**Collect-and-place head for a chip mounter**

**Who needs it and why**
- Contract electronics assemblers who run their mounters in shifts and repair them with their own technicians.
- The head picks up 20 small parts in one trip, then places them one by one. Fewer trips mean more boards an hour.

**What it must do**
- Carry 20 parts of up to 1 g each, up to 6 × 6 × 4 mm, each turned to its own angle.
- Place within 60 µm and 1° (4 sigma), with a force that can be set from 2 to 4.5 N.
- Add no more than 0.2 s a placement, gantry travel aside.
- Pass over parts 4 mm tall that are already on the board.
- Handle static-sensitive parts safely.

**What it fits**
- Gantry face 63 mm behind the placing point; it accelerates at up to 20 m/s².
- M4 threads, as sideways position / height above the board: -38.5/84, 40/178.5, -56/148.5, 89.6/92 mm.
- 4 mm pins at -38.5/74 and 85/101 mm.
- Room: 230 mm wide, 150 mm forward of the gantry face, up to 320 mm above the board, lines aside. Mass up to 4.5 kg.
- The mounter supplies 5 bar air. Two 40-way ribbons bring 24 V, CAN and 48 V motor phases.

**Running and repair**
- No nozzle may stay down if air or power fails.
- Nozzles change by hand. One failed nozzle station must be replaceable without scrapping the rest.
- A technician lifts the head by hand; allow 70 N.

**Business**
- 1,200 a year, at a works cost below 6,000 euros.
- The maker builds small precision machines. No single tool may cost over 20,000 euros, and the fitters have ordinary bench tools.

**Design reasoning**

## What the parts allow

A nozzle cup of 1.9 mm at -600 mbar holds 2.8 mm² × 0.06 N/mm² = 0.17 N. With friction of 0.3, about 0.05 N resists sliding, so a 1 g part stands some 50 m/s² sideways. The gantry takes 20 of that. This limits the speed of the head more than any motor does.

## Twenty nozzles in 230 mm

| Layout | At the brief's limits | Verdict |
|---|---|---|
| Straight row | stations as wide as their 13.5 mm motor boards: 20 × 13.5 = 270 mm | too wide |
| Drum with upright axis | every held part hangs at the same low height | little room for a sensor round the working nozzle |
| Wheel with radial nozzles | 13.5 mm pitch at the inner ends needs 43 mm radius; with 57 mm stations, 100 mm outside | fits, but far more inertia |
| Cone on a leaning axis | 96 mm tip circle, working nozzle upright | chosen |

The axis leans 21°, which is also the cone's half angle. The far tips stand 96 × sin 21° = 34 mm above the working one. Tips are 15 mm apart, and a 6 mm square part sweeps 8.5 mm.

## One vertical drive for all

A drive for each nozzle would add 19 coils of 15 g and 19 sets of eight 6.6 g magnets: 1.3 kg before yokes, on a 3.5 kg head. That breaks the mass limit and works against the cost aim. One linear motor therefore serves the working station.

Each segment carries a 5 mm follower that rolls on a fixed raceway. At the station the raceway has a 6.2 mm gap, filled by a 5.6 mm jaw on the Z slider. The jaw holds the follower from both sides with 0.06 mm play. Ramps 1 mm long lead it across.

- Travel is 13.5 mm down; the board lies at 11.5 mm.
- The moving mass is about 65 g. At the rated 8 N it accelerates at 120 m/s², so 11.5 mm takes about 20 ms with speed capped at 1 m/s. A 1 g part then pulls with 0.13 N, its weight included, below 0.17 N.
- Placing needs 4.5 N of the 8 N. The follower is 45 mm from the size 7 rail, which sees 4.5 × 0.045 = 0.2 N m.
- A spring-return cylinder lifts the slider with 4 N when vented. The weight and the 1.5 N of the hold-down ring need about 2.1 N.

## Turning the star

A 52 mm frameless motor sits directly on the shaft, so no gear backlash reaches the nozzles. The star weighs about 1 kg; at a 30 mm radius of gyration that is 0.0009 kg m². The motor gives 0.8 N m, but this would accelerate the tips at 43 m/s², and with the gantry's 20 the parts could slip. At 0.35 N m the tips see 19 m/s², and an 18° step takes about 57 ms.

The 6003 and 6902 bearings are 49.5 mm apart. Gantry acceleration puts 20 N on the star, some 40 mm below the front bearing, which then carries about 36 N. Stiffness and play matter here, not load rating. A wave spring preloads the pair with 80 N.

The 5,000-line disc, interpolated 20-fold, gives 3 µm periods at the tips, or 0.75 µm with all four edges counted.

## A soft landing

Each nozzle has its own 8 mm motor, whose keyed hollow shaft slides 2 mm against a spring. The spring gives 2 N after 0.3 mm and 4.5 N after 1.6 mm, so travel sets the force. A light barrier under the jaw sees the nozzle give, so the part's height need not be known exactly.

The nozzle pushes onto a 4 mm nose. An O-ring draws it onto its shoulder and lets it pull off by hand. Its dissipative plastic and a nickelled adapter drain static charge.

## Holding twenty parts with air

With one common vacuum, an empty nozzle would weaken the other nineteen. Each nozzle therefore has its own venturi: a 0.5 mm jet into a 1 mm mixing tube. Air comes down a pipe in the hollow shaft, sealed at its top by one lip seal.

At the station a sprung acetal disc joins the nozzle to a valve, which picks up with strong vacuum and blows off through a 0.5 mm throttle. The same disc leads another station to a vacuum sensor.

## Materials and processes

At 1,200 a year and 20,000 euros a tool, the frame doesn't justify a die-casting die. The nozzles and air sleeves, 24,000 a year of each, do justify moulds.

| Pieces | Material | Process and what it asks |
|---|---|---|
| Main frame, handle | A356 | investment cast; stock on machined seats |
| Motor housing, bearing shield, covers, encoder hub | 6061 | turned; round fits |
| Star shaft | 42CrMo4 | turned, bearing seats ground |
| Air pipe, raceway | 420 stainless | from tube, hardened, ground |
| Jet plate, venturi block, end plate | 6061 | turned, drilled from flat faces |
| Star carrier; board wheel | 7075; 6061 | turned and indexed; milled |
| Segment body, cable post | 6063 | sawn extrusion; constant section |
| Nozzle, air sleeve | PPS-GF40 | moulded; fits bored afterwards |
| Nozzle adapter | 7075 | turned, nickelled |
| Z base; slider | 6061; 7075 | milled from plate |
| Jaw; lip | 42CrMo4; 420 | milled; cut from sheet; both hardened and ground |
| Yokes, spacers | S235 | laser cut; sawn flat |
| Valve body, cover; piston; diffuser | 6061; 420; brass | milled; turned and ground; turned |
| Brackets, bands, tabs; board carrier | 304 or 301; 5052 | laser cut, bent where needed |
| Distributor disc; key guides | acetal; ABS | turned; moulded |
| Sensor plate; plenum gasket | 6061; NBR | laser cut, the plate then drilled |
| Springs; circuit boards | 304; FR4 | coiled; etched |

Motors, guides, bearings, encoders, slip ring, cylinder, fan and component sensor are bought.

## Wires and tubes that move

A four-way slip ring takes 24 V and CAN to the star, where each segment has its own controller board. Twenty motors at 0.06 A, with their boards, draw 1.4 A through a 3 A ring. A flexible lead rolls in an arch as its segment moves, and a tube loops beside it. The two machine ribbons end on the distributor board.

## Building and repairing it

1. Fit dowels, captive gantry screws and distributor disc to the frame.
2. Add the finished star motor from above and the star from below.
3. Add raceway, silencer and nozzles, then slide in the Z unit from the side.
4. Fit sensor, valve, boards, fan and handle.

Segments are built on the bench. Their rails are screwed from inside the carrier, so each comes off whole, with the board that its lead is soldered to. The price is that the star must come out first, after the sensor, valve, Z unit, silencer and raceway.

## Check against the brief

| Target | Verdict |
|---|---|
| 20 parts of 1 g, 6 × 6 × 4 mm | 20 stations met, room met by 15 mm pitch for an 8.5 mm sweep; grip to be tested, first at the far nozzles, which lean 42° |
| 60 µm, 1° | not shown; play, runout and heat have to be summed, then tested |
| 2 to 4.5 N | met by spring and motor; at 4.5 N on a bare board Z uses 13.1 of 13.5 mm |
| 0.2 s a placement | to be tested; 57 + 20 + 20 ms, plus 12 ms for the valve and settling |
| Pass over 4 mm parts | met: lowest point 5 mm above the board |
| Static safety | drain path provided; to be tested |
| Gantry interface and supplies | threads, pins and the 63 mm face met as drawn, and two 40-way headers fitted; air flow open |
| 230 × 150 × 320 mm | met: 204 × 134 × 287 mm |
| 4.5 kg | met on an estimate of 3.5 kg |
| Nozzle up on failure | force sufficient, 4 N against 2.1 N; to be tested once the star has a brake |
| Nozzle by hand, single station replaceable | met; the station needs the star out |
| 70 N on the handle | met: the foot is weakest at its screw holes, where 70 N × 10 mm, nine tenths of it on the nearer screw's 11.5 × 5 mm, gives 13 MPa; A356 yields at some 80 MPa even as cast |
| Running in shifts | life not shown; flexible leads, lip seal and slip ring need a cycle test |
| 6,000 euros | not costed, bought parts and hours still to be priced; the shared Z drive, extruded bodies and cast frame serve it |
| 20,000 euros a tool, bench tools | tools not costed, quotes to be had for moulds and dies; assembly to be tried |

Weak spots that stay open:
- The rear bearing's outer ring must slide with heat, so it has play. Only preload and damping grease steady it. The drawn 0.01 mm shifts the tips by 0.02 mm, so the seat must be fitted closer if the 60 µm sum fails.
- A single screw tip keeps the slip ring from turning; a second must be added.
- The jets blow all the time: 0.2 mm² at 6 bar absolute passes about 14 l/min, or 280 l/min for twenty. The buyer must say whether the mounter supplies that.
- The star has no brake and coasts when power fails, so a follower can meet the jaw off the raceway's level. A brake, or shorted motor phases, must be added.

design.py (build123d, millimetres) builds the pieces and their assembly, and ends with product, the parts list, where each made piece names the folder of its shop programs. Its other words: bodies: what moves as one, the first standing still; joins: how the copies of a body hold; joints: a tree, each at 0 in the pose drawn; stops: copies that meet at the end of a range; followers: pushed along until they touch; springs: their two ends; cables: drawn only; order: each copy with the way it comes from, and how far; show: about six seconds of the product at work; stands: false if it is held, hung or bolted down; mounted: what a wall, door or bench holds; slings: cloth or cord fast to two bodies; bends: pressed aside as the other moves; part_of: the larger machine; yearly: how many are made in a year; spec: the ratings, loads, sizes and flows of such a product; drives: what moves each axis; tools: tool points with their payload; tolerances: datums, sizes and fits that matter, by piece. Part 1 of 5:

FILE: design.py
"""Rotary collect-and-place head: 20 segments on a tilted star, one shared linear Z drive."""

from collections import namedtuple
from functools import cache
from math import acos, cos, degrees, radians, sin, tan

from build123d import *


# Upright pieces are drawn about the working nozzle (x = y = 0); it goes down onto the board that is populated.
# Pieces of the star are drawn about its axis, with heights from the plane of the nozzle tips.
# Pieces of a segment are drawn about its nozzle, with z from the tip and +x toward the star's axis.

# ---------------------------------------------------------------- Star and segments
TILT = 21  # the star's lean, and the half angle of the cone of nozzles
COUNT = 20
STEP = 360 / COUNT
POSE = 7
TIP_R, TIP_Z = 48, 16
STROKE, BOARD_DEPTH, Z_TRIM = 13.5, 11.5, 0.5  # below the raceway, down to the populated board, and above the raceway for finding the zero
SIN, COS = sin(radians(TILT)), cos(radians(TILT))
STAR = Location((TIP_R * COS, 0, TIP_Z + TIP_R * SIN), (0, -TILT, 0))
UPRIGHT = STAR.inverse()
TURRET = STAR * Rot(0, 0, POSE)
SEGMENT = Location((-TIP_R, 0, 0), (0, TILT, 0))
SECTORS = [TURRET * Rot(0, 0, k * STEP) for k in range(COUNT)]
SEGMENTS = [sector * SEGMENT for sector in SECTORS]

NOZZLE_TIP_D, NOZZLE_DISC_D, NOZZLE_DISC_Z, NOZZLE_TOP = 2.8, 11, 7.5, 12.5
NOSE_D, NOSE_PLAY, NOSE_Z, AIRWAY_D = 4, 0.03, 8.7, 1.2  # the nozzle's seat
NOSE_GROOVE_D, NOSE_GROOVE_Z = 2.5, (10.2, 11.6)  # for an O-ring of 2.5 x 1 that seals and holds the nozzle
CATCH_D, CATCH_Z = 4.25, (10, 11.2)  # the O-ring bears on the top edge of this groove, and draws the nozzle onto its shoulder
FILTER_D, FILTER_T = 2.5, 0.5
ADAPTER_D, ADAPTER_TOP, NOZZLE_GIVE = 9, 17, 2  # the shaft slides so far into its motor when a part lands
DP_D, DP_SHAFT_D, DP_SHAFT_Z, DP_TOP, DP_BOSS_D = 8, 3, (13.5, 51), 46, 6  # hollow-shaft motor
DP_ROTOR_D, DP_ROTOR_TOP, DP_KEY_Z, DP_COLLAR_Z = 5, 40, (25, 33), (36, 37)  # its shaft slides in the rotor, on a flat and between stops
NOZZLE_SPRING_D, NOZZLE_SPRING_WIRE, NOZZLE_SPRING_FREE, NOZZLE_SPRING_TOP = 4.2, 0.45, 6.2, 22.5  # 2 N when it has given 0.3, 4.5 N at 1.6
SLEEVE_TOP, SLEEVE_PORT_Z, SLEEVE_TURN, TUBE_D = 56.5, 54.3, 40, 2  # the port is turned aside, so that its tube passes the flexible lead
BARB_SHANK_D, BARB_FLANGE, BARB_TIP = 2.04, 0.4, 3.2  # for 2 x 1.2 tube
BODY_Z, BODY_D, BODY_BACK, BODY_FRONT = (20, 41), 10, 7, -8
RAIL_Z, RAIL_W, RAIL_H, RAIL_SEAT, RAIL_SCREWS = (17, 42), 4, 2.6, 11.2, (24, 34)  # size 4 ball rail, tapped from below
CARRIER_WALL, OVERTRAVEL, HEADROOM = 7.8, 0.4, Z_TRIM + 0.2  # under a rail; a segment's room below its stroke, and above the raceway
BLOCK_Z, BLOCK_W, BLOCK_H, BLOCK_SCREWS = (30.5, 41), 6, 3.2, (32.7, 38.8)
ROLLER_D, ROLLER_Z, ROLLER_X = 5, 23, (-11.5, -9)
LEAD_IN, TRACK_DROP, LIP_RISE = 1, 0.1, 0.2  # ramps where a follower passes between raceway and jaw
TRACK_Z = ROLLER_Z - ROLLER_D / 2
CARD_R, CARD_W, CARD_T, CARD_H, CARD_TAB, CARD_SCREW_H = 49.5, 13.5, 1, (47, 82.8), (6, 86.5), 75

# ---------------------------------------------------------------- Stack of the star
END_PLATE_H, CARRIER_H, CARRIER_ROOF, NECK_R = 8, (11.8, 79.5), 70.5, 18
WHEEL_H, BLOCK_LOW, JET_H, VENTURI_R = 72, 78, (89, 95.5), 29
FLANGE_H = 93  # the shaft's flange enters the jet plate down to here, before dowels and plug meet it
JET_R, PORT_R, STACK_R, LEAD_R, LEAD_WAY_D = 12.5, 22.5, 8, 4.3, 2.4
PLUG_D, PLUG_R, PLUG_H = 4.2, 5.2, (84, 100)  # the star's lead parts at the flange
RING_BOARD_H, RING_BOARD_R, RING_POST_R, STAR_LEAD = 88, (31, 53), 38, (37, 9)
DISC_TOP, DISC_PORT_H, DISC_PIN_R = 102, 98.8, 25.5
DISC_SCREW_SHOULDER, DISC_DROP = (2.5, 5), 0.5  # without the star, the disc sinks so far and hangs on its screws
MEASURING_ANGLE, MEASURING_R = 180 - 11 * STEP, 42  # station 12, and the sensor over it
SILENCER_R, SILENCER_H = 24, 2

# ---------------------------------------------------------------- Main frame
RIM_H, BAND_H, ROOF_H = (24.5, 28, 33.5, 36), 85, (103, 109)
STOCK = 0.5  # left on the castings' faces that are machined
RIM_LOW, ROOF_TOP = RIM_H[0] - STOCK, ROOF_H[1] + STOCK
DRUM_R, DRUM_BORE_R, BAND_R, RIM_R, RACE_SEAT_R = 60, 55.5, 61.5, 62.5, 56
SIDE_U, SIDE_FRONT, WALL, OPEN_Y, ROOF_EDGE_U = 63, -39, 4.5, -24, -55
SIDE_PAD, SIDE_PAD_TOP, RIB_R, RIB_T = 2, 62, 63, 3
PLATE_Y, PAD_Y = (38, 43), 63  # the back plate, and the pads that bear on the gantry
WINDOW_AT, WINDOW_SIZE, WINDOW_FRONT = (-5.5, 60.5), (39, 44), -62
FAN_ANGLE, FAN_H, FAN_SEAT, FAN_SIZE, FAN_T, FAN_PITCH, FAN_BORE, FAN_RIM = 306, 61, 60, 40, 10, 32, 36, 5
FAN = Rot(0, 0, FAN_ANGLE) * Location(Plane((FAN_SEAT, 0, FAN_H), x_dir=(0, 1, 0), z_dir=(1, 0, 0)))
RACE_R, RACE_FLANGE_H, RACE_SCREW_R, RACE_SCREW_ANGLES, RACE_GAP = 61, 22, 58.6, (60, 120, 222, 259, 318), 6.2
RACE_PIN_ANGLE = 211  # a dowel clocks the gap to the Z unit
KEY_D = 7.5  # way for the key that reaches a gantry screw
RETAINER_ROOM = 12.5  # a captive gantry screw draws back into its pad
GANTRY_SCREWS = [(-38.5, 88.5), (40, 183), (-56, 153), (89.6, 96.5)]
GANTRY_PINS = [(-38.5, 78.5), (85, 105.5)]
SCREW_PAD_D, PIN_PAD_D, GANTRY_PIN_D = 12, 11, 4
ARM_TOP, ARM_FRONT, ARM_SCREWS, ARM_SCREW_Y = 160, 24, (74, 96), 39.5

# ---------------------------------------------------------------- Star motor
MOTOR_R, MOTOR_TOP, MOTOR_FLANGE, MOTOR_FLANGE_TOP, MOTOR_PITCH, SPIGOT_R = 30.5, 165, 64, 114, 52, 22
STATOR_R, STATOR_H, ROTOR_R, ROTOR_H = 26, (118, 148), 15, (121, 145)
FRONT_BEARING_H, FRONT_SEAT_R, REAR_BEARING_H, REAR_SEAT_R = 105, 8.503, 156, 7.503  # 6003 and 6902 on k5 seats
MOTOR_WEB_H, WAVE_SEAT_H, MOTOR_REAR, ROTOR_BORE_R = 153.5, 154.5, 163, 8.5
FRONT_HOUSING_R, REAR_HOUSING_R = 17.51, 14.005  # H7 seats: the front outer ring is bonded against its shoulder, the rear one floats on a wave spring, in a film of damping grease (1 Pa s or more at 50 C)
SHIELD_R, SHIELD_TOP, SHAFT_FLANGE_R, SHAFT_END_R, SHAFT_TOP = 27, 116.5, 19, 6.75, 180
PIPE_D, PIPE_WALL, PIPE_H = 5, 0.8, (FLANGE_H, 247)
ENCODER_H, COLLECTOR_R, COLLECTOR_H = 173, 12.5, (214, 240)
ENCODER_COVER_R, ENCODER_COVER_TOP, COVER_BORE_R = 29.5, 190, 26.5
COUPLER_R, COUPLER_STEP, CAP_R, CAP_TOP = 27.5, 213, 16.5, 257
COVER_SCREW_R, COVER_SCREW_SEAT = 21.5, 208
CLAMP_H, CLAMP_W, CLAMP_SCREW_U = 161.5, 6, 37.5
HANDLE_X, HANDLE_Y, HANDLE_TOP, HANDLE_CRANK, HANDLE_FOOT_TOP = (6, 25), (-68, -60), 244, (-52, 152), 114

# ---------------------------------------------------------------- Z unit, behind the valve
Z_X, Z_FACE, Z_WALL, Z_PAD, Z_EDGE = -55.5, 10, 6, 36, -47
Z_SCREWS, Z_FEET = (22, 140), [(16, 31), (131, 146)]
Z_PIN_D = 3  # the upper foot rests on this dowel, which gives the unit its height
Z_RAIL, Z_RAIL_SCREWS, Z_BLOCK = (30.5, 85.5), (35.5, 80.5), 62  # MGN7, held by the outer two of its four holes
SLIDER_T, COIL_FRAME, COIL_SIZE, HOOK_Z = 4, (44, 92), (17, 42), 91.5
YOKE_X, YOKE_Z, YOKE_T, YOKE_SPACER, MAGNET = (-87, -65), (12.5, 110.5), 4, 16, (18, 3.5, 14)
YOKE_MID = sum(YOKE_X) / 2
JAW_W, JAW_X, JAW_Z, JAW_TANG, JAW_SCREWS = 5.6, (-18, -9.2), (34, 44.5), (-33, 39), [(-30.5, 41.7), (-25.5, 41.7)]
JAW_PLAY, LIP_W, LIP_T, LIP_HEEL, LIP_PIN_X, LIP_PIN_D = 0.06, 5.2, 2.4, -21, -19.4, 1.5
LIP_SCREW_X, BARRIER_LOW = -15.3, 29.5  # the barrier rides under the jaw, and sees the adapter's flange rise when a part lands
Z_SENSOR_X, READ_HEAD_Z = -41.5, 54
CYLINDER_Z, RETRACT_STROKE = (98, 132), 15  # at the top of its stroke the cylinder holds the jaw level with the raceway

# ---------------------------------------------------------------- Pressure valve and component sensor
VALVE_X, VALVE_Y, VALVE_Z, VALVE_FRONT, VALVE_COVER_LOW = (-64, -44), (-52, -33), (37, 139), -57, 51
VALVE_SCREWS = [(-59.5, 110.3), (-40, 72)]
VALVE_COVER_SCREWS = [(-59.5, 123.5), (-60.3, 98), (-47.3, 89.7), (-41, 63.7)]
PISTON_AT, PISTON_D, PISTON_Z, PISTON_STROKE = (-53.5, -45), 5, (83.3, 105), 2.5
BUTTON_D, BUTTON_Z, BUTTON_NECK_D = 3, (81, 82), 1.6  # the piston floats by this button in a T-slot of the plunger
VOICE_COIL_D, VOICE_COIL_Z = 18, (53, 77)
GALLERY_X, SUPPLY_Y, VACUUM_Y, VENTURI_Z, VALVE_PORTS = -47.8, -48.3, -42.6, 128, (90, 95, 100)
BOARD_T = 1.6
VALVE_BOARD_X, VALVE_BOARD_SCREWS, VALVE_BOARD_Y = -67, (84, 130), -42
VALVE_SOCKET, VALVE_LEAD = (3.5, 44.6), (1, -44.6)  # on the board
EJECTOR_JET_D, EJECTOR_THROAT_D, EJECTOR_GAP, BLOW_D = 0.8, 1.5, 1.4, 0.5  # meant for -850 and +200 mbar at 5 bar
SHIELD_T, SHIELD_LOW, SHIELD_GAP = 1.5, 35.5, 9
SHIELD_X = VALVE_BOARD_X - BOARD_T - SHIELD_GAP - SHIELD_T
SENSOR_Z, SENSOR_PLATE_TOP = (9.5, 21), 25
SENSOR_POSTS = [(-12.5, -40.5), (-12.5, 43)]
SENSOR_SCREWS = [(x, y) for x in (-39, -21) for y in (-55, 55)]
SENSOR_PLUG = (-29.5, -47)
GUIDE_Y, GUIDE_SCREWS = (-47, -54.5), [(-23.5, 71.5), (-36, 109.5)]

# ---------------------------------------------------------------- Distributor
DISTRIBUTOR_SIZE, DISTRIBUTOR_AT = (64, 114), (84, 220.5)
DISTRIBUTOR = Location(Plane((DISTRIBUTOR_AT[0], BOARD_T, DISTRIBUTOR_AT[1]), x_dir=(1, 0, 0), z_dir=(0, -1, 0)))
DISTRIBUTOR_HOLES = [(x, y) for x in (-28.5, 28.5) for y in (-40.5, 53.5)]
HEADERS, POWER_PLUG = [(-2.5, 45), (-2.5, 33.5)], (23.5, 18)
PLUG_ONS, PLUG_ON_SIZE, PLUG_ON_SCREW, PLUG_ON_SOCKET = [(-20, 12), (-20, -13.5)], (24, 16), (8.8, -4.8), (-3, 4)
PLUG_ON_LEAD = (6, 4.5)
ENCODER_SOCKETS = [(a + PLUG_ON_LEAD[0], b + PLUG_ON_LEAD[1]) for a, b in PLUG_ONS]
LOOM_SOCKETS = [(27, 2), (18, -3), (18, 5), (-15, -53), (7, -14.5)]  # slip ring, light barrier, retract valve, vacuum sensor, fan
RIBBON_SOCKETS = [(19.5, -37), (6, -47.5)]  # component sensor, valve
CABLE_TIES = [((77, -37, 220), (1, 0, 0)), ((92, -33, 220), (3, 1, 0)), ((50, -17, 244), (2, -2, 1))]  # middle, and the way of the bundle
SPACER_H, LID_POST_H = 5, 32
STRAP_X, STRAP_Y, STRAP_Z, STRAP_SCREWS = 27.5, 21, (194, 277), (199, 208)
POST_X, POST_Z, POST_FRONT, POST_SCREWS = (31, 50), (170, 191), -22, [(35, 174), (46, 174)]
VACUUM_BOARD = Location((45, -15, ROOF_TOP + 3))
VACUUM_BOARD_SIZE, VACUUM_BOARD_HOLES, VACUUM_SOCKET = (20, 28), [(-6, -10.8), (6, 10.8)], (4.5, -8)


# ================================================================ Modelling helpers
PITCH = {1.6: 0.35, 2: 0.4, 2.5: 0.45, 3: 0.5, 4: 0.7, 5: 0.8, 13.157: 1.337}
CLEAR = {1.6: 1.8, 2: 2.4, 2.5: 2.9, 3: 3.4, 4: 4.5}
X, Y, Z = Vector(1, 0, 0), Vector(0, 1, 0), Vector(0, 0, 1)
Bore = namedtuple("Bore", "at along d depth kind through sink", defaults=(0,))
Flange = namedtuple("Flange", "start end angle radius face flanges", defaults=((),))
Sheet = namedtuple("Sheet", "plane thickness face flanges", defaults=((),))


def drilled(at, along, d, depth, through=True):
    return Bore(Vector(at), Vector(along), d, depth, "drill", through)


def flat_bottomed(at, along, d, depth):
    return Bore(Vector(at), Vector(along), d, depth, "flat", False)


def reamed(at, along, d, depth, through=True, sink=0):
    return Bore(Vector(at), Vector(along), d, depth, "ream", through, sink)


def tapped(at, along, d, depth, through=False):
    return Bore(Vector(at), Vector(along), d, depth, "tap", through)


def pilot(hole):
    """Diameter and full depth of the drill that goes ahead of a tap or reamer."""
    if hole.kind == "tap":
        return round((hole.d - PITCH[hole.d]) * 20) / 20, hole.depth + (0 if hole.through else 2 * PITCH[hole.d])
    if hole.kind == "ream":
        return hole.d - 0.2, hole.depth + (0 if hole.through else 0.6)
    return hole.d, hole.depth


def outline(*corners):
    """A face through corners (x, y), or (x, y, radius) where they are rounded."""
    points, spans = [Vector(c[0], c[1]) for c in corners], []
    for k, corner in enumerate(corners):
        here = points[k]
        if len(corner) < 3 or not corner[2]:
            spans.append((here, None, here))
            continue
        back, on = (points[k - 1] - here).normalized(), (points[(k + 1) % len(points)] - here).normalized()
        half = acos(back.dot(on)) / 2
        reach, crown = corner[2] / tan(half), corner[2] / sin(half) - corner[2]
        spans.append((here + back * reach, here + (back + on).normalized() * crown, here + on * reach))
    edges = []
    for (start, crown, end), after in zip(spans, spans[1:] + spans[:1]):
        if crown is not None:
            edges.append(Edge.make_three_point_arc(start, crown, end))
        if (after[0] - end).length > 1e-6:
            edges.append(Edge.make_line(end, after[0]))
    face = Face(Wire(edges))
    return face if face.normal_at().Z > 0 else -face


def panel(x0, x1, y0, y1, radius=0):
    return outline((x0, y0, radius), (x1, y0, radius), (x1, y1, radius), (x0, y1, radius))


def disc(x, y, d):
    return Face(Wire.make_circle(d / 2, Plane((x, y, 0))))


def pierced(face, *holes):
    return face.cut(*holes).faces()[0]


def along_z(face, z0, z1, mode=Mode.ADD, at=Location()):
    extrude(at * Plane.XY.offset(z0).location * face, amount=z1 - z0, mode=mode)


def along_y(face, y0, y1, mode=Mode.ADD, at=Location()):
    """Extrudes a face that is drawn in x and z."""
    extrude(at * Plane.XZ.offset(-y1).location * face, amount=y1 - y0, mode=mode)


def along_x(face, x0, x1, mode=Mode.ADD, at=Location()):
    """Extrudes a face that is drawn in y and z."""
    extrude(at * Plane.YZ.offset(x0).location * face, amount=x1 - x0, mode=mode)


def turn(profile, mode=Mode.ADD):
    """Revolves corners (radius, height) about z."""
    revolve(Plane.XZ * outline(*profile), Axis.Z, mode=mode)


def ring(inner, outer, low, high):
    return [(inner, low), (outer, low), (outer, high), (inner, high)]


def bore_shape(hole):
    """A hole as the tools leave it; a blind one ends in the drill's point."""
    d, depth = pilot(hole)
    mouth = [(hole.d / 2 + hole.sink + 0.01, -0.01), (hole.d / 2, hole.sink)] if hole.sink else [(hole.d / 2, -0.01)]
    profile = [(0, -0.01), *mouth, (hole.d / 2, hole.depth)]
    if hole.through or hole.kind == "flat":
        profile += [(0, hole.depth)]
    else:
        profile += [(d / 2, hole.depth), (d / 2, depth)] * (depth > hole.depth) + [(0, depth + 0.3 * d)]
    return Plane(hole.at, z_dir=hole.along) * Solid.revolve(Plane.XZ * outline(*profile), 360, Axis.Z)


def drill(holes):
    add([bore_shape(hole) for hole in holes], mode=Mode.SUBTRACT)


def edge_plane(flange):
    """On the edge that a flange rises from: x along the edge, y out over it."""
    return Plane(Vector(*flange.start), x_dir=Vector(*flange.end) - Vector(*flange.start), z_dir=Z)


def fold(sheet):
    """A sheet-metal base with its bends and flanges; a positive angle folds toward the sheet's top."""
    def leaf(at, face, flanges):
        extrude(at * face, amount=sheet.thickness)
        for flange in flanges:
            edge = at * edge_plane(flange).location
            width = (Vector(*flange.end) - Vector(*flange.start)).length
            centre = sheet.thickness + flange.radius if flange.angle > 0 else -flange.radius
            axis = Axis((0, 0, centre), X if flange.angle > 0 else -X).located(edge)
            revolve(edge * (Plane.XZ * panel(0, width, 0, sheet.thickness)), axis, abs(flange.angle))
            leaf(edge * Pos(0, 0, centre) * Rot(flange.angle, 0, 0) * Pos(0, 0, -centre), flange.face, flange.flanges)
    leaf(sheet.plane.location, sheet.face, sheet.flanges)


def polar(radius, angle, height=0):
    return Vector(radius * cos(radians(angle)), radius * sin(radians(angle)), height)


def cone(z, x):
    """Radius and height on the star of a point of a segment."""
    return TIP_R - z * SIN - x * COS, z * COS - x * SIN


def point(at, *xyz):
    return (at * Pos(*xyz)).position


def way(at, direction):
    return point(at, Vector(direction)) - at.position


def lean(x, z):
    """An upright point as the star sees it."""
    seen = point(UPRIGHT, x, 0, z)
    return seen.X, seen.Z


def plumb(u, h):
    """A point of the star as it stands upright."""
    seen = point(STAR, u, 0, h)
    return seen.X, seen.Z


def moved(at, holes):
    return [hole._replace(at=point(at, hole.at), along=way(at, hole.along)) for hole in holes]


def seat(at, along):
    """The place of a screw whose head bears at a point, and whose shank runs along a direction."""
    return Location(Plane(Vector(at), z_dir=-Vector(along)))


def front(y):
    """A plane that faces the front, drawn in x and z."""
    return Plane.XZ.offset(-y)


# ================================================================ Main frame and handle
MOTOR_SCREWS = [(u * MOTOR_PITCH / 2, y * MOTOR_PITCH / 2) for u in (-1, 1) for y in (-1, 1)]
HANDLE_SCREWS = [(-7, -45), (13, -45)]
FAN_SCREWS = [(a * FAN_PITCH / 2, b * FAN_PITCH / 2) for a in (-1, 1) for b in (-1, 1)]
DISC_PINS, DISC_SCREW_SEAT = (105, 225), DISC_TOP + DISC_SCREW_SHOULDER[1] - DISC_DROP
WINDOW = outline(*[(WINDOW_AT[0] + a * WINDOW_SIZE[0] / 2, WINDOW_AT[1] + b * WINDOW_SIZE[1] / 2, r) for a, b, r in ((-1, -1, 19.4), (1, -1, 19.4), (1, 1, 13), (-1, 1, 13))])
ROOF_SEAT = outline((-34, 34, 8.2), (-34, -34, 8.2), (-16, -34), (-16, -75, 8.2), (22, -75, 8.2), (22, -34), (34, -34, 8.2), (34, 34, 8.2))  # for the motor and the handle
FAN_POCKET, FAN_CORE = panel(-20.6, 20.6, -20.6, 20.6, 2.6), panel(23.5, 44, FAN_H - 13, FAN_H + 13, 10)
RACE_SEAT_OUT_R, SPIGOT_CORE_R = RACE_R + 0.3, SPIGOT_R - 0.8
Z_PIN = (Z_X, Z_FEET[1][0] - Z_PIN_D / 2)
Z_SEATS = [Z_FEET[0], (Z_PIN[1] - 3.5, Z_FEET[1][1])]
Z_PADS = [panel(Z_X - 8.5, Z_EDGE, *span, 1) for span in Z_SEATS]
Z_SHOULDERS = [panel(Z_EDGE - STOCK, Z_EDGE + 3, max(low, SENSOR_PLATE_TOP + 0.5), high) for low, high in Z_SEATS]
VALVE_LUGS = [outline((-65, 105, 5), (-40, 103), (-44, 114), (-65, 115.5, 5)), outline((-45, 67, 4.5), (-22, 62), (-29, 81), (-45, 77, 4.5))]
SENSOR_POST_X, SENSOR_POST_FRONT, POST_WEB_Y = (-17.5, -7), -45, -43
POST_CORE_Y, POST_CORE_TOP = -35, 50  # the sensor's post is cored out behind its web, so that it doesn't freeze last
POST_WEB_POCKETS = [panel(-23, -19, *span, 1.5) for span in ((32, 41), (44.5, 59))]
DRUM_RIBS = [((-45, 75), (-20, 82)), ((-45, 72), (-27, 50)), ((-36, 93), (-17, 81))]  # from the guide's posts to the window's lip
ARM_POCKETS = [outline((71, 145.5, 1.2), (77, 157.5, 1.2), (66.5, 157.5, 1.2)), outline((74.8, 147.5, 1.2), (104, 157.5, 1.2), (80, 157.5, 1.2))]


def frame_room():
    """The section of the room in which the star turns; it opens toward the Z unit."""
    with BuildSketch(mode=Mode.PRIVATE) as section:
        Circle(DRUM_BORE_R)
        add(outline((-76, OPEN_Y), (0, OPEN_Y), (0, SIDE_FRONT + WALL), (SIDE_U - WALL, SIDE_FRONT + WALL, 3), (SIDE_U - WALL, PLATE_Y[0], 3), (-76, PLATE_Y[0])))
    return section.sketch


def gusset(radius, u):
    """A rib that leaves the drum along a tangent, and ends on the front of the side wall."""
    end = Vector(u, SIDE_FRONT)
    start = (end.normalized() * radius).rotate(Axis.Z, -degrees(acos(radius / end.length)))
    return outline((0, 0), (start.X, start.Y), (u, SIDE_FRONT), (u, 0))


def post_core(low=0):
    """The room behind the web of the sensor's post, outside the drum's rim; it is open below, like the star's."""
    with BuildPart(mode=Mode.PRIVATE) as core:
        along_y(panel(-76, 0, low, POST_CORE_TOP), POST_CORE_Y, OPEN_Y)
        turn(ring(0, RIM_R, RIM_LOW, POST_CORE_TOP), Mode.SUBTRACT)
    return core.part


@cache
def frame_casting():
    low, roof = RIM_LOW, ROOF_TOP
    with BuildPart() as casting:
        # Drum with its label band and ribbed rim
        turn([(0, low), (RIM_R, low), (RIM_R, RIM_H[3]), (DRUM_R, RIM_H[3] + 1), (DRUM_R, BAND_H - 1), (BAND_R, BAND_H), (BAND_R, roof, 1), (0, roof)])
        for u0, u1 in ((-40, -16), (-5.5, 43)):
            groove = Solid.revolve(Plane.XZ * panel(DRUM_R, RIM_R + 1, *RIM_H[1:3]), 360, Axis.Z)
            add(groove & Solid.make_box(u1 - u0, RIM_R + 1, BAND_H, Plane((u0, -RIM_R - 1, 0))), mode=Mode.SUBTRACT)
        along_z(outline((0, SIDE_FRONT), (SIDE_U, SIDE_FRONT, 1), (SIDE_U, PLATE_Y[1]), (0, PLATE_Y[1])), low, roof)
        along_y(panel(SIDE_U - 1, SIDE_U + SIDE_PAD, low, SIDE_PAD_TOP), SIDE_FRONT, PLATE_Y[0])
        along_z(panel(ROOF_EDGE_U, 0, OPEN_Y, PLATE_Y[1]), ROOF_H[0], roof)
        for radius, u, heights in ((RIM_R, 60, (low, RIM_H[1])), (RIM_R, 60, RIM_H[2:]), (BAND_R, 55, (ROOF_H[0] - 2.5, ROOF_H[0]))):
            along_z(gusset(radius - 0.1, u), *heights)
        along_y(disc(2, BAND_H + 4.5, 3), -RIM_R, 0.8 - BAND_R, Mode.SUBTRACT)  # dimple in the band
        # Window lip and fan boss
        along_y(Face(WINDOW.outer_wire().offset_2d(2)), WINDOW_FRONT, SIDE_FRONT)
        along_z(panel(-23.5, 23.5, -23.5, 23.5, 4), -12, FAN_RIM, at=FAN)
        # Posts for the key guide and the component sensor, their ribs, and the valve's lugs
        along_y(outline((-39.5, 103, 1), (-33, 103), (-33, 113), (-39.5, 113, 1)), GUIDE_Y[1], OPEN_Y, at=UPRIGHT)
        along_y(outline((-25, 113), (-25, 104), (-6, 106), (-6, 111)), -51.5, OPEN_Y, at=UPRIGHT)
        along_y(disc(*GUIDE_SCREWS[0], 8), GUIDE_Y[0], OPEN_Y, at=UPRIGHT)
        along_y(disc(GUIDE_SCREWS[0][0] + 2.5, GUIDE_SCREWS[0][1] - 2, 14), -40, OPEN_Y, at=UPRIGHT)
        for root, end in DRUM_RIBS:
            rib = front(OPEN_Y) * outline(root, end, (end[0], end[1] + RIB_T), (root[0], root[1] + RIB_T))
            add(Solid.extrude(rib, -Y * RIB_R) & Solid.make_cylinder(RIB_R, roof))
        x0, x1 = SENSOR_POST_X
        along_y(outline((x0, SENSOR_PLATE_TOP - STOCK), (x1, SENSOR_PLATE_TOP - STOCK), (x1, 42), (0, 50), (-8, 70), (x0, 63)), SENSOR_POST_FRONT, OPEN_Y, at=UPRIGHT)
        along_y(outline((x0 + 1, SENSOR_PLATE_TOP + 1), (x0 + 1, 63), (-25, 66), (-25, 30, 4)), POST_WEB_Y, OPEN_Y, at=UPRIGHT)
        add(post_core(), mode=Mode.SUBTRACT)
        for pocket in POST_WEB_POCKETS:
            along_y(pocket, POST_WEB_Y, POST_WEB_Y + 5, Mode.SUBTRACT, UPRIGHT)
        for lug in VALVE_LUGS:
            along_y(lug, VALVE_Y[1], OPEN_Y, at=UPRIGHT)
        # The room for the star, open below and toward the Z unit
        along_z(frame_room(), 0, ROOF_H[0], Mode.SUBTRACT)
        along_z(panel(-76, ROOF_EDGE_U, OPEN_Y, PLATE_Y[0]), 0, ROOF_H[1] + 9, Mode.SUBTRACT)
        # Back plate with its ears
        along_y(outline((-64, 16, 1), (Z_EDGE, 16, 1), (Z_EDGE, SENSOR_PLATE_TOP + 0.5), (x0, SENSOR_PLATE_TOP + 0.5), plumb(-50, low), plumb(69, low), plumb(69, 47), (91.5, ARM_TOP),
                        (51, ARM_TOP, 3), (51, 192, 6), (35, 192, 2), (35, 214, 4), (20, 214, 4), (20, 168, 10), (-22, 138, 10), (-47, 160, 4), (-64, 160, 6)), *PLATE_Y, at=UPRIGHT)
        along_y(outline((x0, SENSOR_PLATE_TOP - STOCK), (x1, SENSOR_PLATE_TOP - STOCK), (x1, 44), (x0, 44)), PLATE_Y[0], 48, at=UPRIGHT)
        turn(ring(0, DRUM_BORE_R, 0, ROOF_H[0]), Mode.SUBTRACT)
        turn(ring(0, RIM_R - 0.5, 0, low), Mode.SUBTRACT)
        # Pads for the gantry and the Z unit
        for at in GANTRY_SCREWS:
            along_y(disc(*at, SCREW_PAD_D), PLATE_Y[0], PAD_Y + STOCK, at=UPRIGHT)
        for at in GANTRY_PINS:
            along_y(disc(*at, PIN_PAD_D), PLATE_Y[1], PAD_Y + STOCK, at=UPRIGHT)
        along_y(disc(*GANTRY_PINS[1], 8), PLATE_Y[0] - 8, PLATE_Y[0], at=UPRIGHT)
        for pad, shoulder in zip(Z_PADS, Z_SHOULDERS):
            along_y(pad, Z_PAD - STOCK, PLATE_Y[0], at=UPRIGHT)
            along_y(shoulder, Z_PAD - 3, PLATE_Y[0], at=UPRIGHT)
        along_y(panel(STRAP_X - 5, STRAP_X + 5, STRAP_SCREWS[0] - 5, STRAP_SCREWS[1] + 5, 4), STRAP_Y + 1.5, PLATE_Y[0], at=UPRIGHT)
        # Ribbed arm that carries the distributor
        along_y(outline(plumb(SIDE_U - 1, 93.5), (113, 157.5), (113, ARM_TOP), (63, ARM_TOP)), ARM_FRONT, PLATE_Y[1], at=UPRIGHT)
        for pocket in ARM_POCKETS:
            along_y(pocket, ARM_FRONT, ARM_SCREW_Y - 3.5, Mode.SUBTRACT, UPRIGHT)
        # Cored openings: window, fan hole, motor bore, and the groove for the key
        along_y(WINDOW, WINDOW_FRONT, -30, Mode.SUBTRACT)
        along_y(FAN_CORE, -70, -30, Mode.SUBTRACT)
        turn(ring(0, SPIGOT_CORE_R, ROOF_H[0], roof), Mode.SUBTRACT)
        along_y(disc(*GANTRY_SCREWS[3], KEY_D), SIDE_FRONT - 2, PLATE_Y[0], Mode.SUBTRACT, UPRIGHT)
    return casting.part


DISC_SCREW_SEATS = [flat_bottomed(polar(DISC_PIN_R, a, ROOF_H[1]), -Z, 4.5, ROOF_H[1] - DISC_SCREW_SEAT) for a in DISC_PINS]
FRAME_ROOF_HOLES = [
    *[tapped((*at, ROOF_H[1]), -Z, 4, 6, True) for at in MOTOR_SCREWS + HANDLE_SCREWS],
    *[drilled(polar(DISC_PIN_R, a, DISC_SCREW_SEAT), -Z, DISC_SCREW_SHOULDER[0] + 0.1, DISC_SCREW_SEAT - ROOF_H[0]) for a in DISC_PINS],
    *[tapped(point(VACUUM_BOARD, *at, -3), -Z, 2, ROOF_TOP - ROOF_H[0], True) for at in VACUUM_BOARD_HOLES],
    drilled(polar(MEASURING_R, MEASURING_ANGLE, ROOF_TOP), -Z, 8, ROOF_TOP - ROOF_H[0]),
]
FRAME_RIM_HOLES = [tapped(polar(RACE_SCREW_R, a, RIM_H[0]), Z, 2.5, 6.5) for a in RACE_SCREW_ANGLES]
RACE_PIN_HOLE = reamed(polar(RACE_SCREW_R, RACE_PIN_ANGLE, RIM_H[0]), Z, 2, 6, False)
FRAME_BACK_HOLES = moved(UPRIGHT, [
    *[flat_bottomed((x, PAD_Y, z), -Y, KEY_D, RETAINER_ROOM) for x, z in GANTRY_SCREWS],
    *[drilled((x, PAD_Y - RETAINER_ROOM, z), -Y, CLEAR[4], PAD_Y - RETAINER_ROOM - PLATE_Y[0]) for x, z in GANTRY_SCREWS],
    *[reamed((x, PAD_Y, z), -Y, GANTRY_PIN_D, 7, False) for x, z in GANTRY_PINS],
])
FRAME_JIG_HOLES = [
    RACE_PIN_HOLE,
    *moved(FAN, [tapped((*at, 0), -Z, 3, 5.1) for at in FAN_SCREWS]),
    *[tapped((SIDE_U + pad, y, h), -X, 3, WALL + pad, True) for y in (-22, 22) for h, pad in ((56, SIDE_PAD), (84, 0))],  # for the camera
    *moved(UPRIGHT, [
        *[tapped((x, VALVE_Y[1], z), Y, 3, OPEN_Y - VALVE_Y[1], True) for x, z in VALVE_SCREWS],
        *[tapped((x, y, z), Y, 2, 4.8) for (x, z), y in zip(GUIDE_SCREWS, GUIDE_Y)],
        *[tapped((Z_X, PLATE_Y[1], z), -Y, 4, PLATE_Y[1] - Z_PAD, True) for z in Z_SCREWS],
        reamed((Z_PIN[0], PLATE_Y[1], Z_PIN[1]), -Y, Z_PIN_D, PLATE_Y[1] - Z_PAD),
        *[drilled((x, PLATE_Y[1], z), -Y, CLEAR[3], 5) for x, z in POST_SCREWS], drilled((84, PLATE_Y[1], 135), -Y, 2, 5),
        *[tapped((STRAP_X, STRAP_Y + 1.5, z), Y, 3, 6) for z in STRAP_SCREWS],
        *[tapped((*at, SENSOR_PLATE_TOP), Z, 3, 7) for at in SENSOR_POSTS],
        *[tapped((x, ARM_SCREW_Y, ARM_TOP), -Z, 3, 5.8) for x in ARM_SCREWS],
    ]),
]


def make_main_frame():
    with BuildPart() as frame:
        add(frame_casting())
        along_z(ROOF_SEAT, ROOF_H[1], ROOF_TOP, Mode.SUBTRACT)
        along_z(FAN_POCKET, 0, 6, Mode.SUBTRACT, FAN)
        along_z(disc(0, 0, FAN_BORE), -13, 0, Mode.SUBTRACT, FAN)
        turn(ring(0, SPIGOT_R, ROOF_H[0], ROOF_TOP), Mode.SUBTRACT)
        turn(ring(0, RACE_SEAT_OUT_R, RIM_LOW, RIM_H[0]), Mode.SUBTRACT)
        turn(ring(0, RACE_SEAT_R, RIM_H[0], RIM_H[0] + 2), Mode.SUBTRACT)
        along_y(panel(-70, 120, 70, 200), PAD_Y, PAD_Y + 1, Mode.SUBTRACT, UPRIGHT)
        along_z(panel(SENSOR_POST_X[0] - 1, SENSOR_POST_X[1] + 1, -50, 50), SENSOR_PLATE_TOP - 1, SENSOR_PLATE_TOP, Mode.SUBTRACT, UPRIGHT)
        for low, high in Z_SEATS:
            along_y(panel(Z_X - 10, Z_EDGE, low - 1, high + 1), Z_PAD - 3, Z_PAD, Mode.SUBTRACT, UPRIGHT)
        drill(DISC_SCREW_SEATS + FRAME_ROOF_HOLES + FRAME_RIM_HOLES + FRAME_BACK_HOLES + FRAME_JIG_HOLES)
    return frame.part


HANDLE_HOLES = moved(STAR, [drilled((*at, ROOF_H[1]), Z, CLEAR[4], HANDLE_FOOT_TOP - ROOF_H[1]) for at in HANDLE_SCREWS])


def handle_casting(stock=0):
    """A cranked bar with a hook, on a foot with so much stock on its sole."""
    (y0, y1), (back, knee) = HANDLE_Y, HANDLE_CRANK
    with BuildPart() as casting:
        along_x(outline((y1, 125), (y1, knee - 9, 2), (y0, knee, 6), (y0, HANDLE_TOP, 9), (-45, HANDLE_TOP, 6), (-45, 231, 2.5), (-51, 231, 2.5), (-51, HANDLE_TOP - 7, 2), (y1, HANDLE_TOP - 7, 3),
                        (y1, knee + 3, 4), (back, knee - 6, 2), (back, 125)), *HANDLE_X)
        fillet([edge for edge in casting.edges() if edge.bounding_box().size.X < 0.1 and edge.center().Z > 126], 1.5)
        along_z(panel(-13, 19, y1, -39, 3), ROOF_H[1] - stock, HANDLE_FOOT_TOP, at=STAR)
        along_z(panel(-20, 30, y0, -30), 85, ROOF_H[1] - stock, Mode.SUBTRACT, STAR)
    return casting.part


def make_handle():
    with BuildPart() as handle:
        add(handle_casting())
        drill(HANDLE_HOLES)
    return handle.part


# ================================================================ Star motor
COVER_SCREWS = [polar(COVER_SCREW_R, a) for a in (30, 150, 270)]
READ_HEAD_SCREWS = [(-3.3, 21.5), (3.3, 21.5)]
MOTOR_LEAD_H, COVER_LEAD_H = 151.2, 176
MOTOR_BLANK_R = 43
MOTOR_HOUSING = [
    (SHIELD_R + 0.4, ROOF_H[1]), (MOTOR_BLANK_R, ROOF_H[1]), (MOTOR_BLANK_R, MOTOR_FLANGE_TOP), (MOTOR_R, MOTOR_FLANGE_TOP, 0.8), (MOTOR_R, MOTOR_TOP - 0.3), (MOTOR_R - 0.3, MOTOR_TOP),
    (28.3, MOTOR_TOP), (28, MOTOR_TOP - 0.3), (28, MOTOR_REAR), (14.4, MOTOR_REAR), (REAR_HOUSING_R, MOTOR_REAR - 0.4), (REAR_HOUSING_R, WAVE_SEAT_H), (11.3, WAVE_SEAT_H), (11.3, MOTOR_WEB_H), (24, MOTOR_WEB_H),
    (24, STATOR_H[1]), (STATOR_R + 0.02, STATOR_H[1]), (STATOR_R + 0.02, SHIELD_TOP + 0.4), (STATOR_R + 0.42, SHIELD_TOP), (SHIELD_R, SHIELD_TOP), (SHIELD_R, ROOF_H[1] + 0.4)]
MOTOR_SQUARE = panel(-MOTOR_FLANGE / 2, MOTOR_FLANGE / 2, -MOTOR_FLANGE / 2, MOTOR_FLANGE / 2, 6)
MOTOR_FLANGE_HOLES = [drilled((*at, ROOF_H[1]), Z, CLEAR[4], MOTOR_FLANGE_TOP - ROOF_H[1]) for at in MOTOR_SCREWS]
MOTOR_JIG_HOLES = [
    *[tapped(at + Z * MOTOR_REAR, -Z, 3, 6) for at in COVER_SCREWS],
    *[tapped((*at, MOTOR_REAR), -Z, 2, 4.6) for at in READ_HEAD_SCREWS],
    drilled(polar(MOTOR_R, 20, MOTOR_LEAD_H), -polar(1, 20), 4.2, 7),  # the sleeved lead is potted in here, 1.1 above the stator's shoulder
]


def make_motor_housing():
    with BuildPart() as housing:
        turn(MOTOR_HOUSING)
        along_z(MOTOR_SQUARE, ROOF_H[1], MOTOR_TOP, Mode.INTERSECT)
        drill(MOTOR_FLANGE_HOLES + MOTOR_JIG_HOLES)
    return housing.part


BEARING_SHIELD = [
    (17.9, 104.5), (SPIGOT_R - 0.5, 104.5), (SPIGOT_R - 0.02, 105), (SPIGOT_R - 0.02, ROOF_H[1] + 0.1), (SHIELD_R + 0.02, ROOF_H[1] + 0.1), (SHIELD_R + 0.02, SHIELD_TOP - 0.4), (SHIELD_R - 0.4, SHIELD_TOP),
    (15.5, SHIELD_TOP), (15.5, FRONT_BEARING_H + 10), (FRONT_HOUSING_R, FRONT_BEARING_H + 10), (FRONT_HOUSING_R, 104.9)]  # seat of a 6003


def make_bearing_shield():
    with BuildPart() as shield:
        turn(BEARING_SHIELD)
    return shield.part


STACK_SCREWS = [polar(STACK_R, a) for a in (50, 122, 238, 310)]
STACK_PINS = [polar(STACK_R, a) for a in (86, 274)]  # the first clocks the star, the second has room in the shaft
LEAD_WAY, PLUG_WAY = polar(LEAD_R, 180), polar(PLUG_R, 180)
SHAFT_BORE, LOCKNUT_D, SHAFT_THREAD = (11, 106), 15, (162, 169)  # M15 x 1 for the locknut
SHAFT_BORES = [drilled((0, 0, SHAFT_TOP), -Z, SHAFT_BORE[0], SHAFT_TOP - SHAFT_BORE[1], False), drilled((0, 0, FLANGE_H), Z, PIPE_D + 0.05, SHAFT_BORE[1] - FLANGE_H)]
SHAFT_HOLES = [
    *[tapped(at + Z * FLANGE_H, Z, 3, 8.3) for at in STACK_SCREWS],
    reamed(STACK_PINS[0] + Z * FLANGE_H, Z, 2.03, 3, False), drilled(STACK_PINS[1] + Z * FLANGE_H, Z, 2.2, 3, False),
    flat_bottomed(PLUG_WAY + Z * FLANGE_H, Z, PLUG_D + 0.1, PLUG_H[1] - FLANGE_H),
    drilled(LEAD_WAY + Z * PLUG_H[1], Z, LEAD_WAY_D, SHAFT_BORE[1] - PLUG_H[1]),
]
FRONT_SEAT_TOP = FRONT_BEARING_H + 9.5


def star_shaft_profile(stock=0):
    """With so much stock to grind on the bearing seats; the locknut clamps the rear inner ring against its shoulder."""
    front_seat, rear_seat, (thread_low, thread_top) = FRONT_SEAT_R + stock, REAR_SEAT_R + stock, SHAFT_THREAD
    pilot_r, rotor_seat = SHAFT_FLANGE_R - 0.015, ROTOR_BORE_R - 0.02
    return [(0, FLANGE_H), (pilot_r - 0.4, FLANGE_H), (pilot_r, FLANGE_H + 0.4), (pilot_r, DISC_TOP), (11, DISC_TOP), (11, FRONT_BEARING_H), (front_seat, FRONT_BEARING_H),
            (front_seat, FRONT_SEAT_TOP), (rotor_seat, FRONT_SEAT_TOP + 0.5), (rotor_seat, REAR_BEARING_H), (rear_seat, REAR_BEARING_H), (rear_seat, thread_low - 0.5), (LOCKNUT_D / 2, thread_low),
            (LOCKNUT_D / 2, thread_top - 0.7), (SHAFT_END_R, thread_top), (SHAFT_END_R, SHAFT_TOP - 0.3), (SHAFT_END_R - 0.3, SHAFT_TOP), (0, SHAFT_TOP)]


def make_star_shaft():
    with BuildPart() as shaft:
        turn(star_shaft_profile())
        drill(SHAFT_BORES + SHAFT_HOLES)
    return shaft.part


AIR_PIPE = [(PIPE_D / 2 - PIPE_WALL, PIPE_H[0]), (PIPE_D / 2, PIPE_H[0]), (PIPE_D / 2, PIPE_H[1] - 0.6), (PIPE_D / 2 - 0.3, PIPE_H[1]), (PIPE_D / 2 - PIPE_WALL, PIPE_H[1])]


def make_air_pipe():
    with BuildPart() as pipe:
        turn(AIR_PIPE)
    return pipe.part


# The code disc is run true on the turning shaft while its bond sets, and each of the 20 stations keeps its own correction
HUB_TOP, HUB_BORE_R, HUB_LEAD_IN = SHAFT_TOP + 3, PIPE_D / 2 + 0.025, 0.4
ENCODER_HUB = [
    (SHAFT_END_R + 0.3, ENCODER_H - 2), (12, ENCODER_H - 2), (12, ENCODER_H), (8.48, ENCODER_H), (8.48, HUB_TOP - 0.4), (8.1, HUB_TOP), (HUB_BORE_R, HUB_TOP), (HUB_BORE_R, SHAFT_TOP + HUB_LEAD_IN),
    (HUB_BORE_R + HUB_LEAD_IN, SHAFT_TOP), (SHAFT_END_R + 0.02, SHAFT_TOP), (SHAFT_END_R + 0.02, ENCODER_H - 1.7)]
HUB_HOLES = [drilled(LEAD_WAY + Z * HUB_TOP, -Z, LEAD_WAY_D, 3)]


def make_encoder_hub():
    with BuildPart() as hub:
        turn(ENCODER_HUB)
        drill(HUB_HOLES)
    return hub.part


ENCODER_COVER = [
    (COVER_BORE_R, MOTOR_TOP - 1.5), (27.7, MOTOR_TOP - 1.5), (27.96, MOTOR_TOP - 1.2), (27.96, MOTOR_TOP), (ENCODER_COVER_R, MOTOR_TOP), (ENCODER_COVER_R, ENCODER_COVER_TOP - 2),
    (COUPLER_R + 0.5, ENCODER_COVER_TOP), (COVER_BORE_R + 0.3, ENCODER_COVER_TOP), (COVER_BORE_R, ENCODER_COVER_TOP - 0.3)]
GROMMET_HOLE = drilled(polar(ENCODER_COVER_R, -8, COVER_LEAD_H), -polar(1, -8), 11, 4)


def make_encoder_cover():
    with BuildPart() as cover:
        turn(ENCODER_COVER)
        drill([GROMMET_HOLE])
    return cover.part


SEAL_R, SEAL_FLOOR, PIPE_ROOM_R = 5.5, COLLECTOR_H[1] + 2, PIPE_D / 2 + 0.25  # the seal goes in through the inlet, and the pressure holds it on its floor
COLLECTOR_ROOM_R, COLLECTOR_ROOM_TOP, COLLECTOR_LOCK_H = COLLECTOR_R + 0.5, COLLECTOR_H[1] + 0.5, 227  # the slip ring rides on the pipe, and only a screw's tip in its slot keeps it from turning
COUPLER_COVER = [
    (24.5, ENCODER_COVER_TOP - 1.5), (COVER_BORE_R - 0.3, ENCODER_COVER_TOP - 1.5), (COVER_BORE_R - 0.04, ENCODER_COVER_TOP - 1.2), (COVER_BORE_R - 0.04, ENCODER_COVER_TOP), (COUPLER_R, ENCODER_COVER_TOP),
    (COUPLER_R, COUPLER_STEP, 1), (CAP_R, COUPLER_STEP), (CAP_R, CAP_TOP - 3.5), (CAP_R - 3, CAP_TOP), (SEAL_R, CAP_TOP), (SEAL_R, SEAL_FLOOR), (PIPE_ROOM_R, SEAL_FLOOR), (PIPE_ROOM_R, COLLECTOR_ROOM_TOP),
    (COLLECTOR_ROOM_R, COLLECTOR_ROOM_TOP), (COLLECTOR_ROOM_R, 205.5), (COLLECTOR_ROOM_R + 0.5, 205), (24.5, 205)]
INLET_THREAD = tapped((0, 0, CAP_TOP), -Z, 13.157, 8)  # G1/4
COVER_SCREW_SEATS = [flat_bottomed(at + Z * COUPLER_STEP, -Z, 6, COUPLER_STEP - COVER_SCREW_SEAT) for at in COVER_SCREWS]
COUPLER_COVER_HOLES = [drilled(at + Z * COVER_SCREW_SEAT, -Z, CLEAR[3], 3) for at in COVER_SCREWS]
COLLECTOR_LOCK = tapped((0, CAP_R, COLLECTOR_LOCK_H), -Y, 2, CAP_R - COLLECTOR_ROOM_R + 0.2, True)
LEAK_VENT = drilled((0, CAP_R, COLLECTOR_ROOM_TOP - 1.5), -Y, 2.5, CAP_R - COLLECTOR_ROOM_R + 0.2)  # lets out what passes the seal


def make_coupler_cover():
    with BuildPart() as cover:
        turn(COUPLER_COVER)
        drill([INLET_THREAD, COLLECTOR_LOCK, LEAK_VENT] + COVER_SCREW_SEATS + COUPLER_COVER_HOLES)
    return cover.part


def band_sheet():
    """Half of the band round the motor: an ear, a rolled arc, an ear."""
    sweep, end = 83, 41
    root = (MOTOR_R + 2) * sin(radians(sweep)) + cos(radians(sweep))
    gap = (MOTOR_R + 2) * cos(radians(sweep)) - sin(radians(sweep)) - 2
    ear = pierced(outline((0, 0), (CLAMP_W, 0), (CLAMP_W, end - root, 2), (0, end - root, 2)), disc(CLAMP_W / 2, CLAMP_SCREW_U - root, 3.2))
    link, edge = panel(0, CLAMP_W, 0, 1), ((0, 1), (CLAMP_W, 1))
    plane = Plane((root, -gap, CLAMP_H + CLAMP_W / 2), x_dir=-Z, z_dir=-Y)
    return Sheet(plane, 1, ear, [Flange((CLAMP_W, 0), (0, 0), sweep, 1, link, [Flange(*edge, -2 * sweep, MOTOR_R, link, [Flange(*edge, sweep, 1, ear)])])])


CLAMP_BAND = band_sheet()
EAR_FACE = -CLAMP_BAND.plane.origin.Y + 1  # the outer face of an ear


def make_clamp_band():
    with BuildPart() as band:
        fold(CLAMP_BAND)
    return band.part


HOSE_CLIP_SCREW, TAB_TIE_U, TAB_TIE_H = (-CLAMP_SCREW_U, 175), 38.5, (171.6, 178.4)
CABLE_TAB = Sheet(front(EAR_FACE + 1), 1, pierced(outline((33.5, 157, 2), (45, 157, 3), (45, 172, 5), (41, 214, 2), (34, 214, 2)), disc(CLAMP_SCREW_U, CLAMP_H, CLEAR[3]),
                                                  *[panel(TAB_TIE_U - 2, TAB_TIE_U + 2, *slot, 1.9) for slot in ((167.5, 172.2), (177.8, 186))]))

HOSE_TAB = Sheet(front(EAR_FACE + 1), 1, pierced(outline((-42, 157, 3), (-33.5, 157, 2), (-33.5, 179.5, 3), (-42, 179.5, 3)), disc(-CLAMP_SCREW_U, CLAMP_H, CLEAR[3]), disc(*HOSE_CLIP_SCREW, CLEAR[3])))


def make_cable_tab():
    with BuildPart() as tab:
        fold(CABLE_TAB)
    return tab.part


def make_hose_tab():
    with BuildPart() as tab:
        fold(HOSE_TAB)
    return tab.part


# ================================================================ Star
JET_ANGLES = [k * STEP for k in range(COUNT)]
JET_PLATE = [
    (0, JET_H[0]), (VENTURI_R - 0.3, JET_H[0]), (VENTURI_R, JET_H[0] + 0.3), (VENTURI_R, JET_H[1] - 0.3), (VENTURI_R - 0.3, JET_H[1]), (SHAFT_FLANGE_R + 0.4, JET_H[1]), (SHAFT_FLANGE_R, JET_H[1] - 0.4),
    (SHAFT_FLANGE_R, FLANGE_H), (0, FLANGE_H)]
PLENUM_W, PLENUM_DEPTH, GASKET_D, GASKET_T, GASKET_SEAT = 3, 2.4, 35, 0.5, FLANGE_H - 0.4  # the shaft bears on the rim round the gasket
PLENUM_FLOOR = FLANGE_H - PLENUM_DEPTH
GASKET_RECESS = disc(0, 0, GASKET_D + 0.4)
EXHAUST_GROOVE = pierced(disc(0, 0, 2 * JET_R + PLENUM_W), disc(0, 0, 2 * JET_R - PLENUM_W))
PLENUM = EXHAUST_GROOVE.fuse(panel(-PLENUM_W / 2, JET_R, -2.5, 2.5, 1.2)).clean().faces()[0]  # fed from the axis


def stack_holes(top, depth):
    """Screws and dowels pass through each layer of the stack."""
    return [*[drilled(at + Z * top, -Z, CLEAR[3], depth) for at in STACK_SCREWS], *[reamed(at + Z * top, -Z, 2, depth) for at in STACK_PINS]]


JET_PLATE_HOLES = [
    *stack_holes(GASKET_SEAT, GASKET_SEAT - JET_H[0]), drilled(PLUG_WAY + Z * GASKET_SEAT, -Z, PLUG_D + 0.1, GASKET_SEAT - JET_H[0]),
    *[drilled(polar(JET_R, a, PLENUM_FLOOR), -Z, 0.5, PLENUM_FLOOR - JET_H[0]) for a in JET_ANGLES],
    *[drilled(polar(PORT_R, a, JET_H[1]), -Z, AIRWAY_D, JET_H[1] - JET_H[0]) for a in JET_ANGLES],
]


def make_jet_plate():
    with BuildPart() as plate:
        turn(JET_PLATE)
        along_z(PLENUM, PLENUM_FLOOR, FLANGE_H, Mode.SUBTRACT)
        along_z(GASKET_RECESS, GASKET_SEAT, FLANGE_H, Mode.SUBTRACT)
        drill(JET_PLATE_HOLES)
    return plate.part


GASKET_HOLES = [(Vector(), PIPE_D - 2 * PIPE_WALL), (PLUG_WAY, PLUG_D + 0.1), *[(at, CLEAR[3]) for at in STACK_SCREWS], *[(at, 2.2) for at in STACK_PINS]]
PLENUM_GASKET = Sheet(Plane.XY.offset(GASKET_SEAT), GASKET_T, pierced(disc(0, 0, GASKET_D), *[disc(at.X, at.Y, d) for at, d in GASKET_HOLES]))


def make_plenum_gasket():  # seals the plenum from the rim, the screws, the dowels and the plug
    with BuildPart() as gasket:
        fold(PLENUM_GASKET)
    return gasket.part


SUCTION_W, SUCTION_DEPTH, SUCTION_END_R = 2, 1, PORT_R + 0.5
WHEEL_SCREWS = [polar(26.3, a) for a in (45, 135, 225, 315)]
VENTURI_BLOCK = [
    (0, CARRIER_H[1]), (NECK_R, CARRIER_H[1]), (NECK_R, BLOCK_LOW + 0.3), (NECK_R + 0.3, BLOCK_LOW), (VENTURI_R - 0.3, BLOCK_LOW), (VENTURI_R, BLOCK_LOW + 0.3),
    (VENTURI_R, JET_H[0] - 0.3), (VENTURI_R - 0.3, JET_H[0]), (0, JET_H[0])]
VENTURI_TOP_HOLES = [
    *stack_holes(JET_H[0], JET_H[0] - CARRIER_H[1]),
    flat_bottomed(PLUG_WAY + Z * JET_H[0], -Z, PLUG_D + 0.1, JET_H[0] - PLUG_H[0]), drilled(PLUG_WAY + Z * PLUG_H[0], -Z, LEAD_WAY_D, PLUG_H[0] - CARRIER_H[1]),
    *[drilled(polar(JET_R, a, JET_H[0] - SUCTION_DEPTH), -Z, 1, 5) for a in JET_ANGLES],  # mixing tubes
    *[drilled(polar(PORT_R, a, JET_H[0] - SUCTION_DEPTH), -Z, 1.8, 8) for a in JET_ANGLES],
]
VENTURI_LOW_HOLES = [
    *[drilled(polar(JET_R, a, CARRIER_H[1]), Z, 2, 4, False) for a in JET_ANGLES],  # diffusers
    *[reamed(polar(PORT_R, a, BLOCK_LOW), Z, 2, 2.5, False) for a in JET_ANGLES],  # seats of the barbs
    *[tapped(at + Z * BLOCK_LOW, Z, 2.5, 5) for at in WHEEL_SCREWS],
]


def make_venturi_block():
    with BuildPart() as block:
        turn(VENTURI_BLOCK)
        with BuildSketch(Plane.XY.offset(JET_H[0])):
            with PolarLocations((JET_R + SUCTION_END_R) / 2, COUNT):
                SlotCenterToCenter(SUCTION_END_R - JET_R, SUCTION_W)
        extrude(amount=-SUCTION_DEPTH, mode=Mode.SUBTRACT)
        drill(VENTURI_TOP_HOLES + VENTURI_LOW_HOLES)
    return block.part


DISC_SPRINGS, DISC_SPRING_SEAT = (45, 165, 285), DISC_TOP - 4.5
DISTRIBUTOR_DISC = ring(SHAFT_FLANGE_R + 0.5, VENTURI_R, JET_H[1], DISC_TOP)
DISC_HOLES = [
    *[tapped(polar(DISC_PIN_R, a, DISC_TOP), -Z, 2, 3.6) for a in DISC_PINS],
    *[flat_bottomed(polar(DISC_PIN_R - 0.5, a, DISC_TOP), -Z, 4.3, DISC_TOP - DISC_SPRING_SEAT) for a in DISC_SPRINGS],
]
DISC_THREADS = [tapped(polar(VENTURI_R, a, DISC_PORT_H), -polar(1, a), 3, 5) for a in (180, MEASURING_ANGLE)]  # for a barb to the valve, and an elbow to the vacuum sensor
DISC_PORTS = [*DISC_THREADS, *[drilled(polar(PORT_R, a, JET_H[1]), Z, 1.5, 3.3, False) for a in (180, MEASURING_ANGLE)]]


def make_distributor_disc():
    with BuildPart() as ported:
        turn(DISTRIBUTOR_DISC)
        drill(DISC_HOLES + DISC_PORTS)
    return ported.part


SPRING_D, SPRING_WIRE, SPRING_FREE = 4, 0.4, 7.5


def make_disc_spring():
    with BuildPart() as spring:
        turn(ring(SPRING_D / 2 - SPRING_WIRE, SPRING_D / 2, 0, ROOF_H[0] - DISC_SPRING_SEAT))
    return spring.part


CONE_X, CONE_LOW, COLLAR_R, COLLAR_Z = RAIL_SEAT - 0.5, 17.8, 25.5, BLOCK_Z[1] + HEADROOM  # the collar ends a segment's way up
COLLAR_X = (TIP_R - COLLAR_R - COLLAR_Z * SIN) / COS
HOLD_DOWN_CORD, HOLD_DOWN_PRESS = 2, 0.3  # an O-ring round the collar presses each segment onto the raceway with about 1.5 N
HOLD_DOWN_H = (BLOCK_Z[1] - HOLD_DOWN_PRESS + HOLD_DOWN_CORD / 2 - (TIP_R - COLLAR_R - HOLD_DOWN_CORD / 2) * SIN) / COS
BRIM_R, BRIM_H = COLLAR_R + HOLD_DOWN_CORD, HOLD_DOWN_H + HOLD_DOWN_CORD / 2
INNER_X = RAIL_SEAT + CARRIER_WALL
INNER_Z = ((CARRIER_H[0] + INNER_X * SIN) / COS, (TIP_R - INNER_X * COS - 15) / SIN)
END_SCREWS = [polar(27, a) for a in (45, 135, 225, 315)]
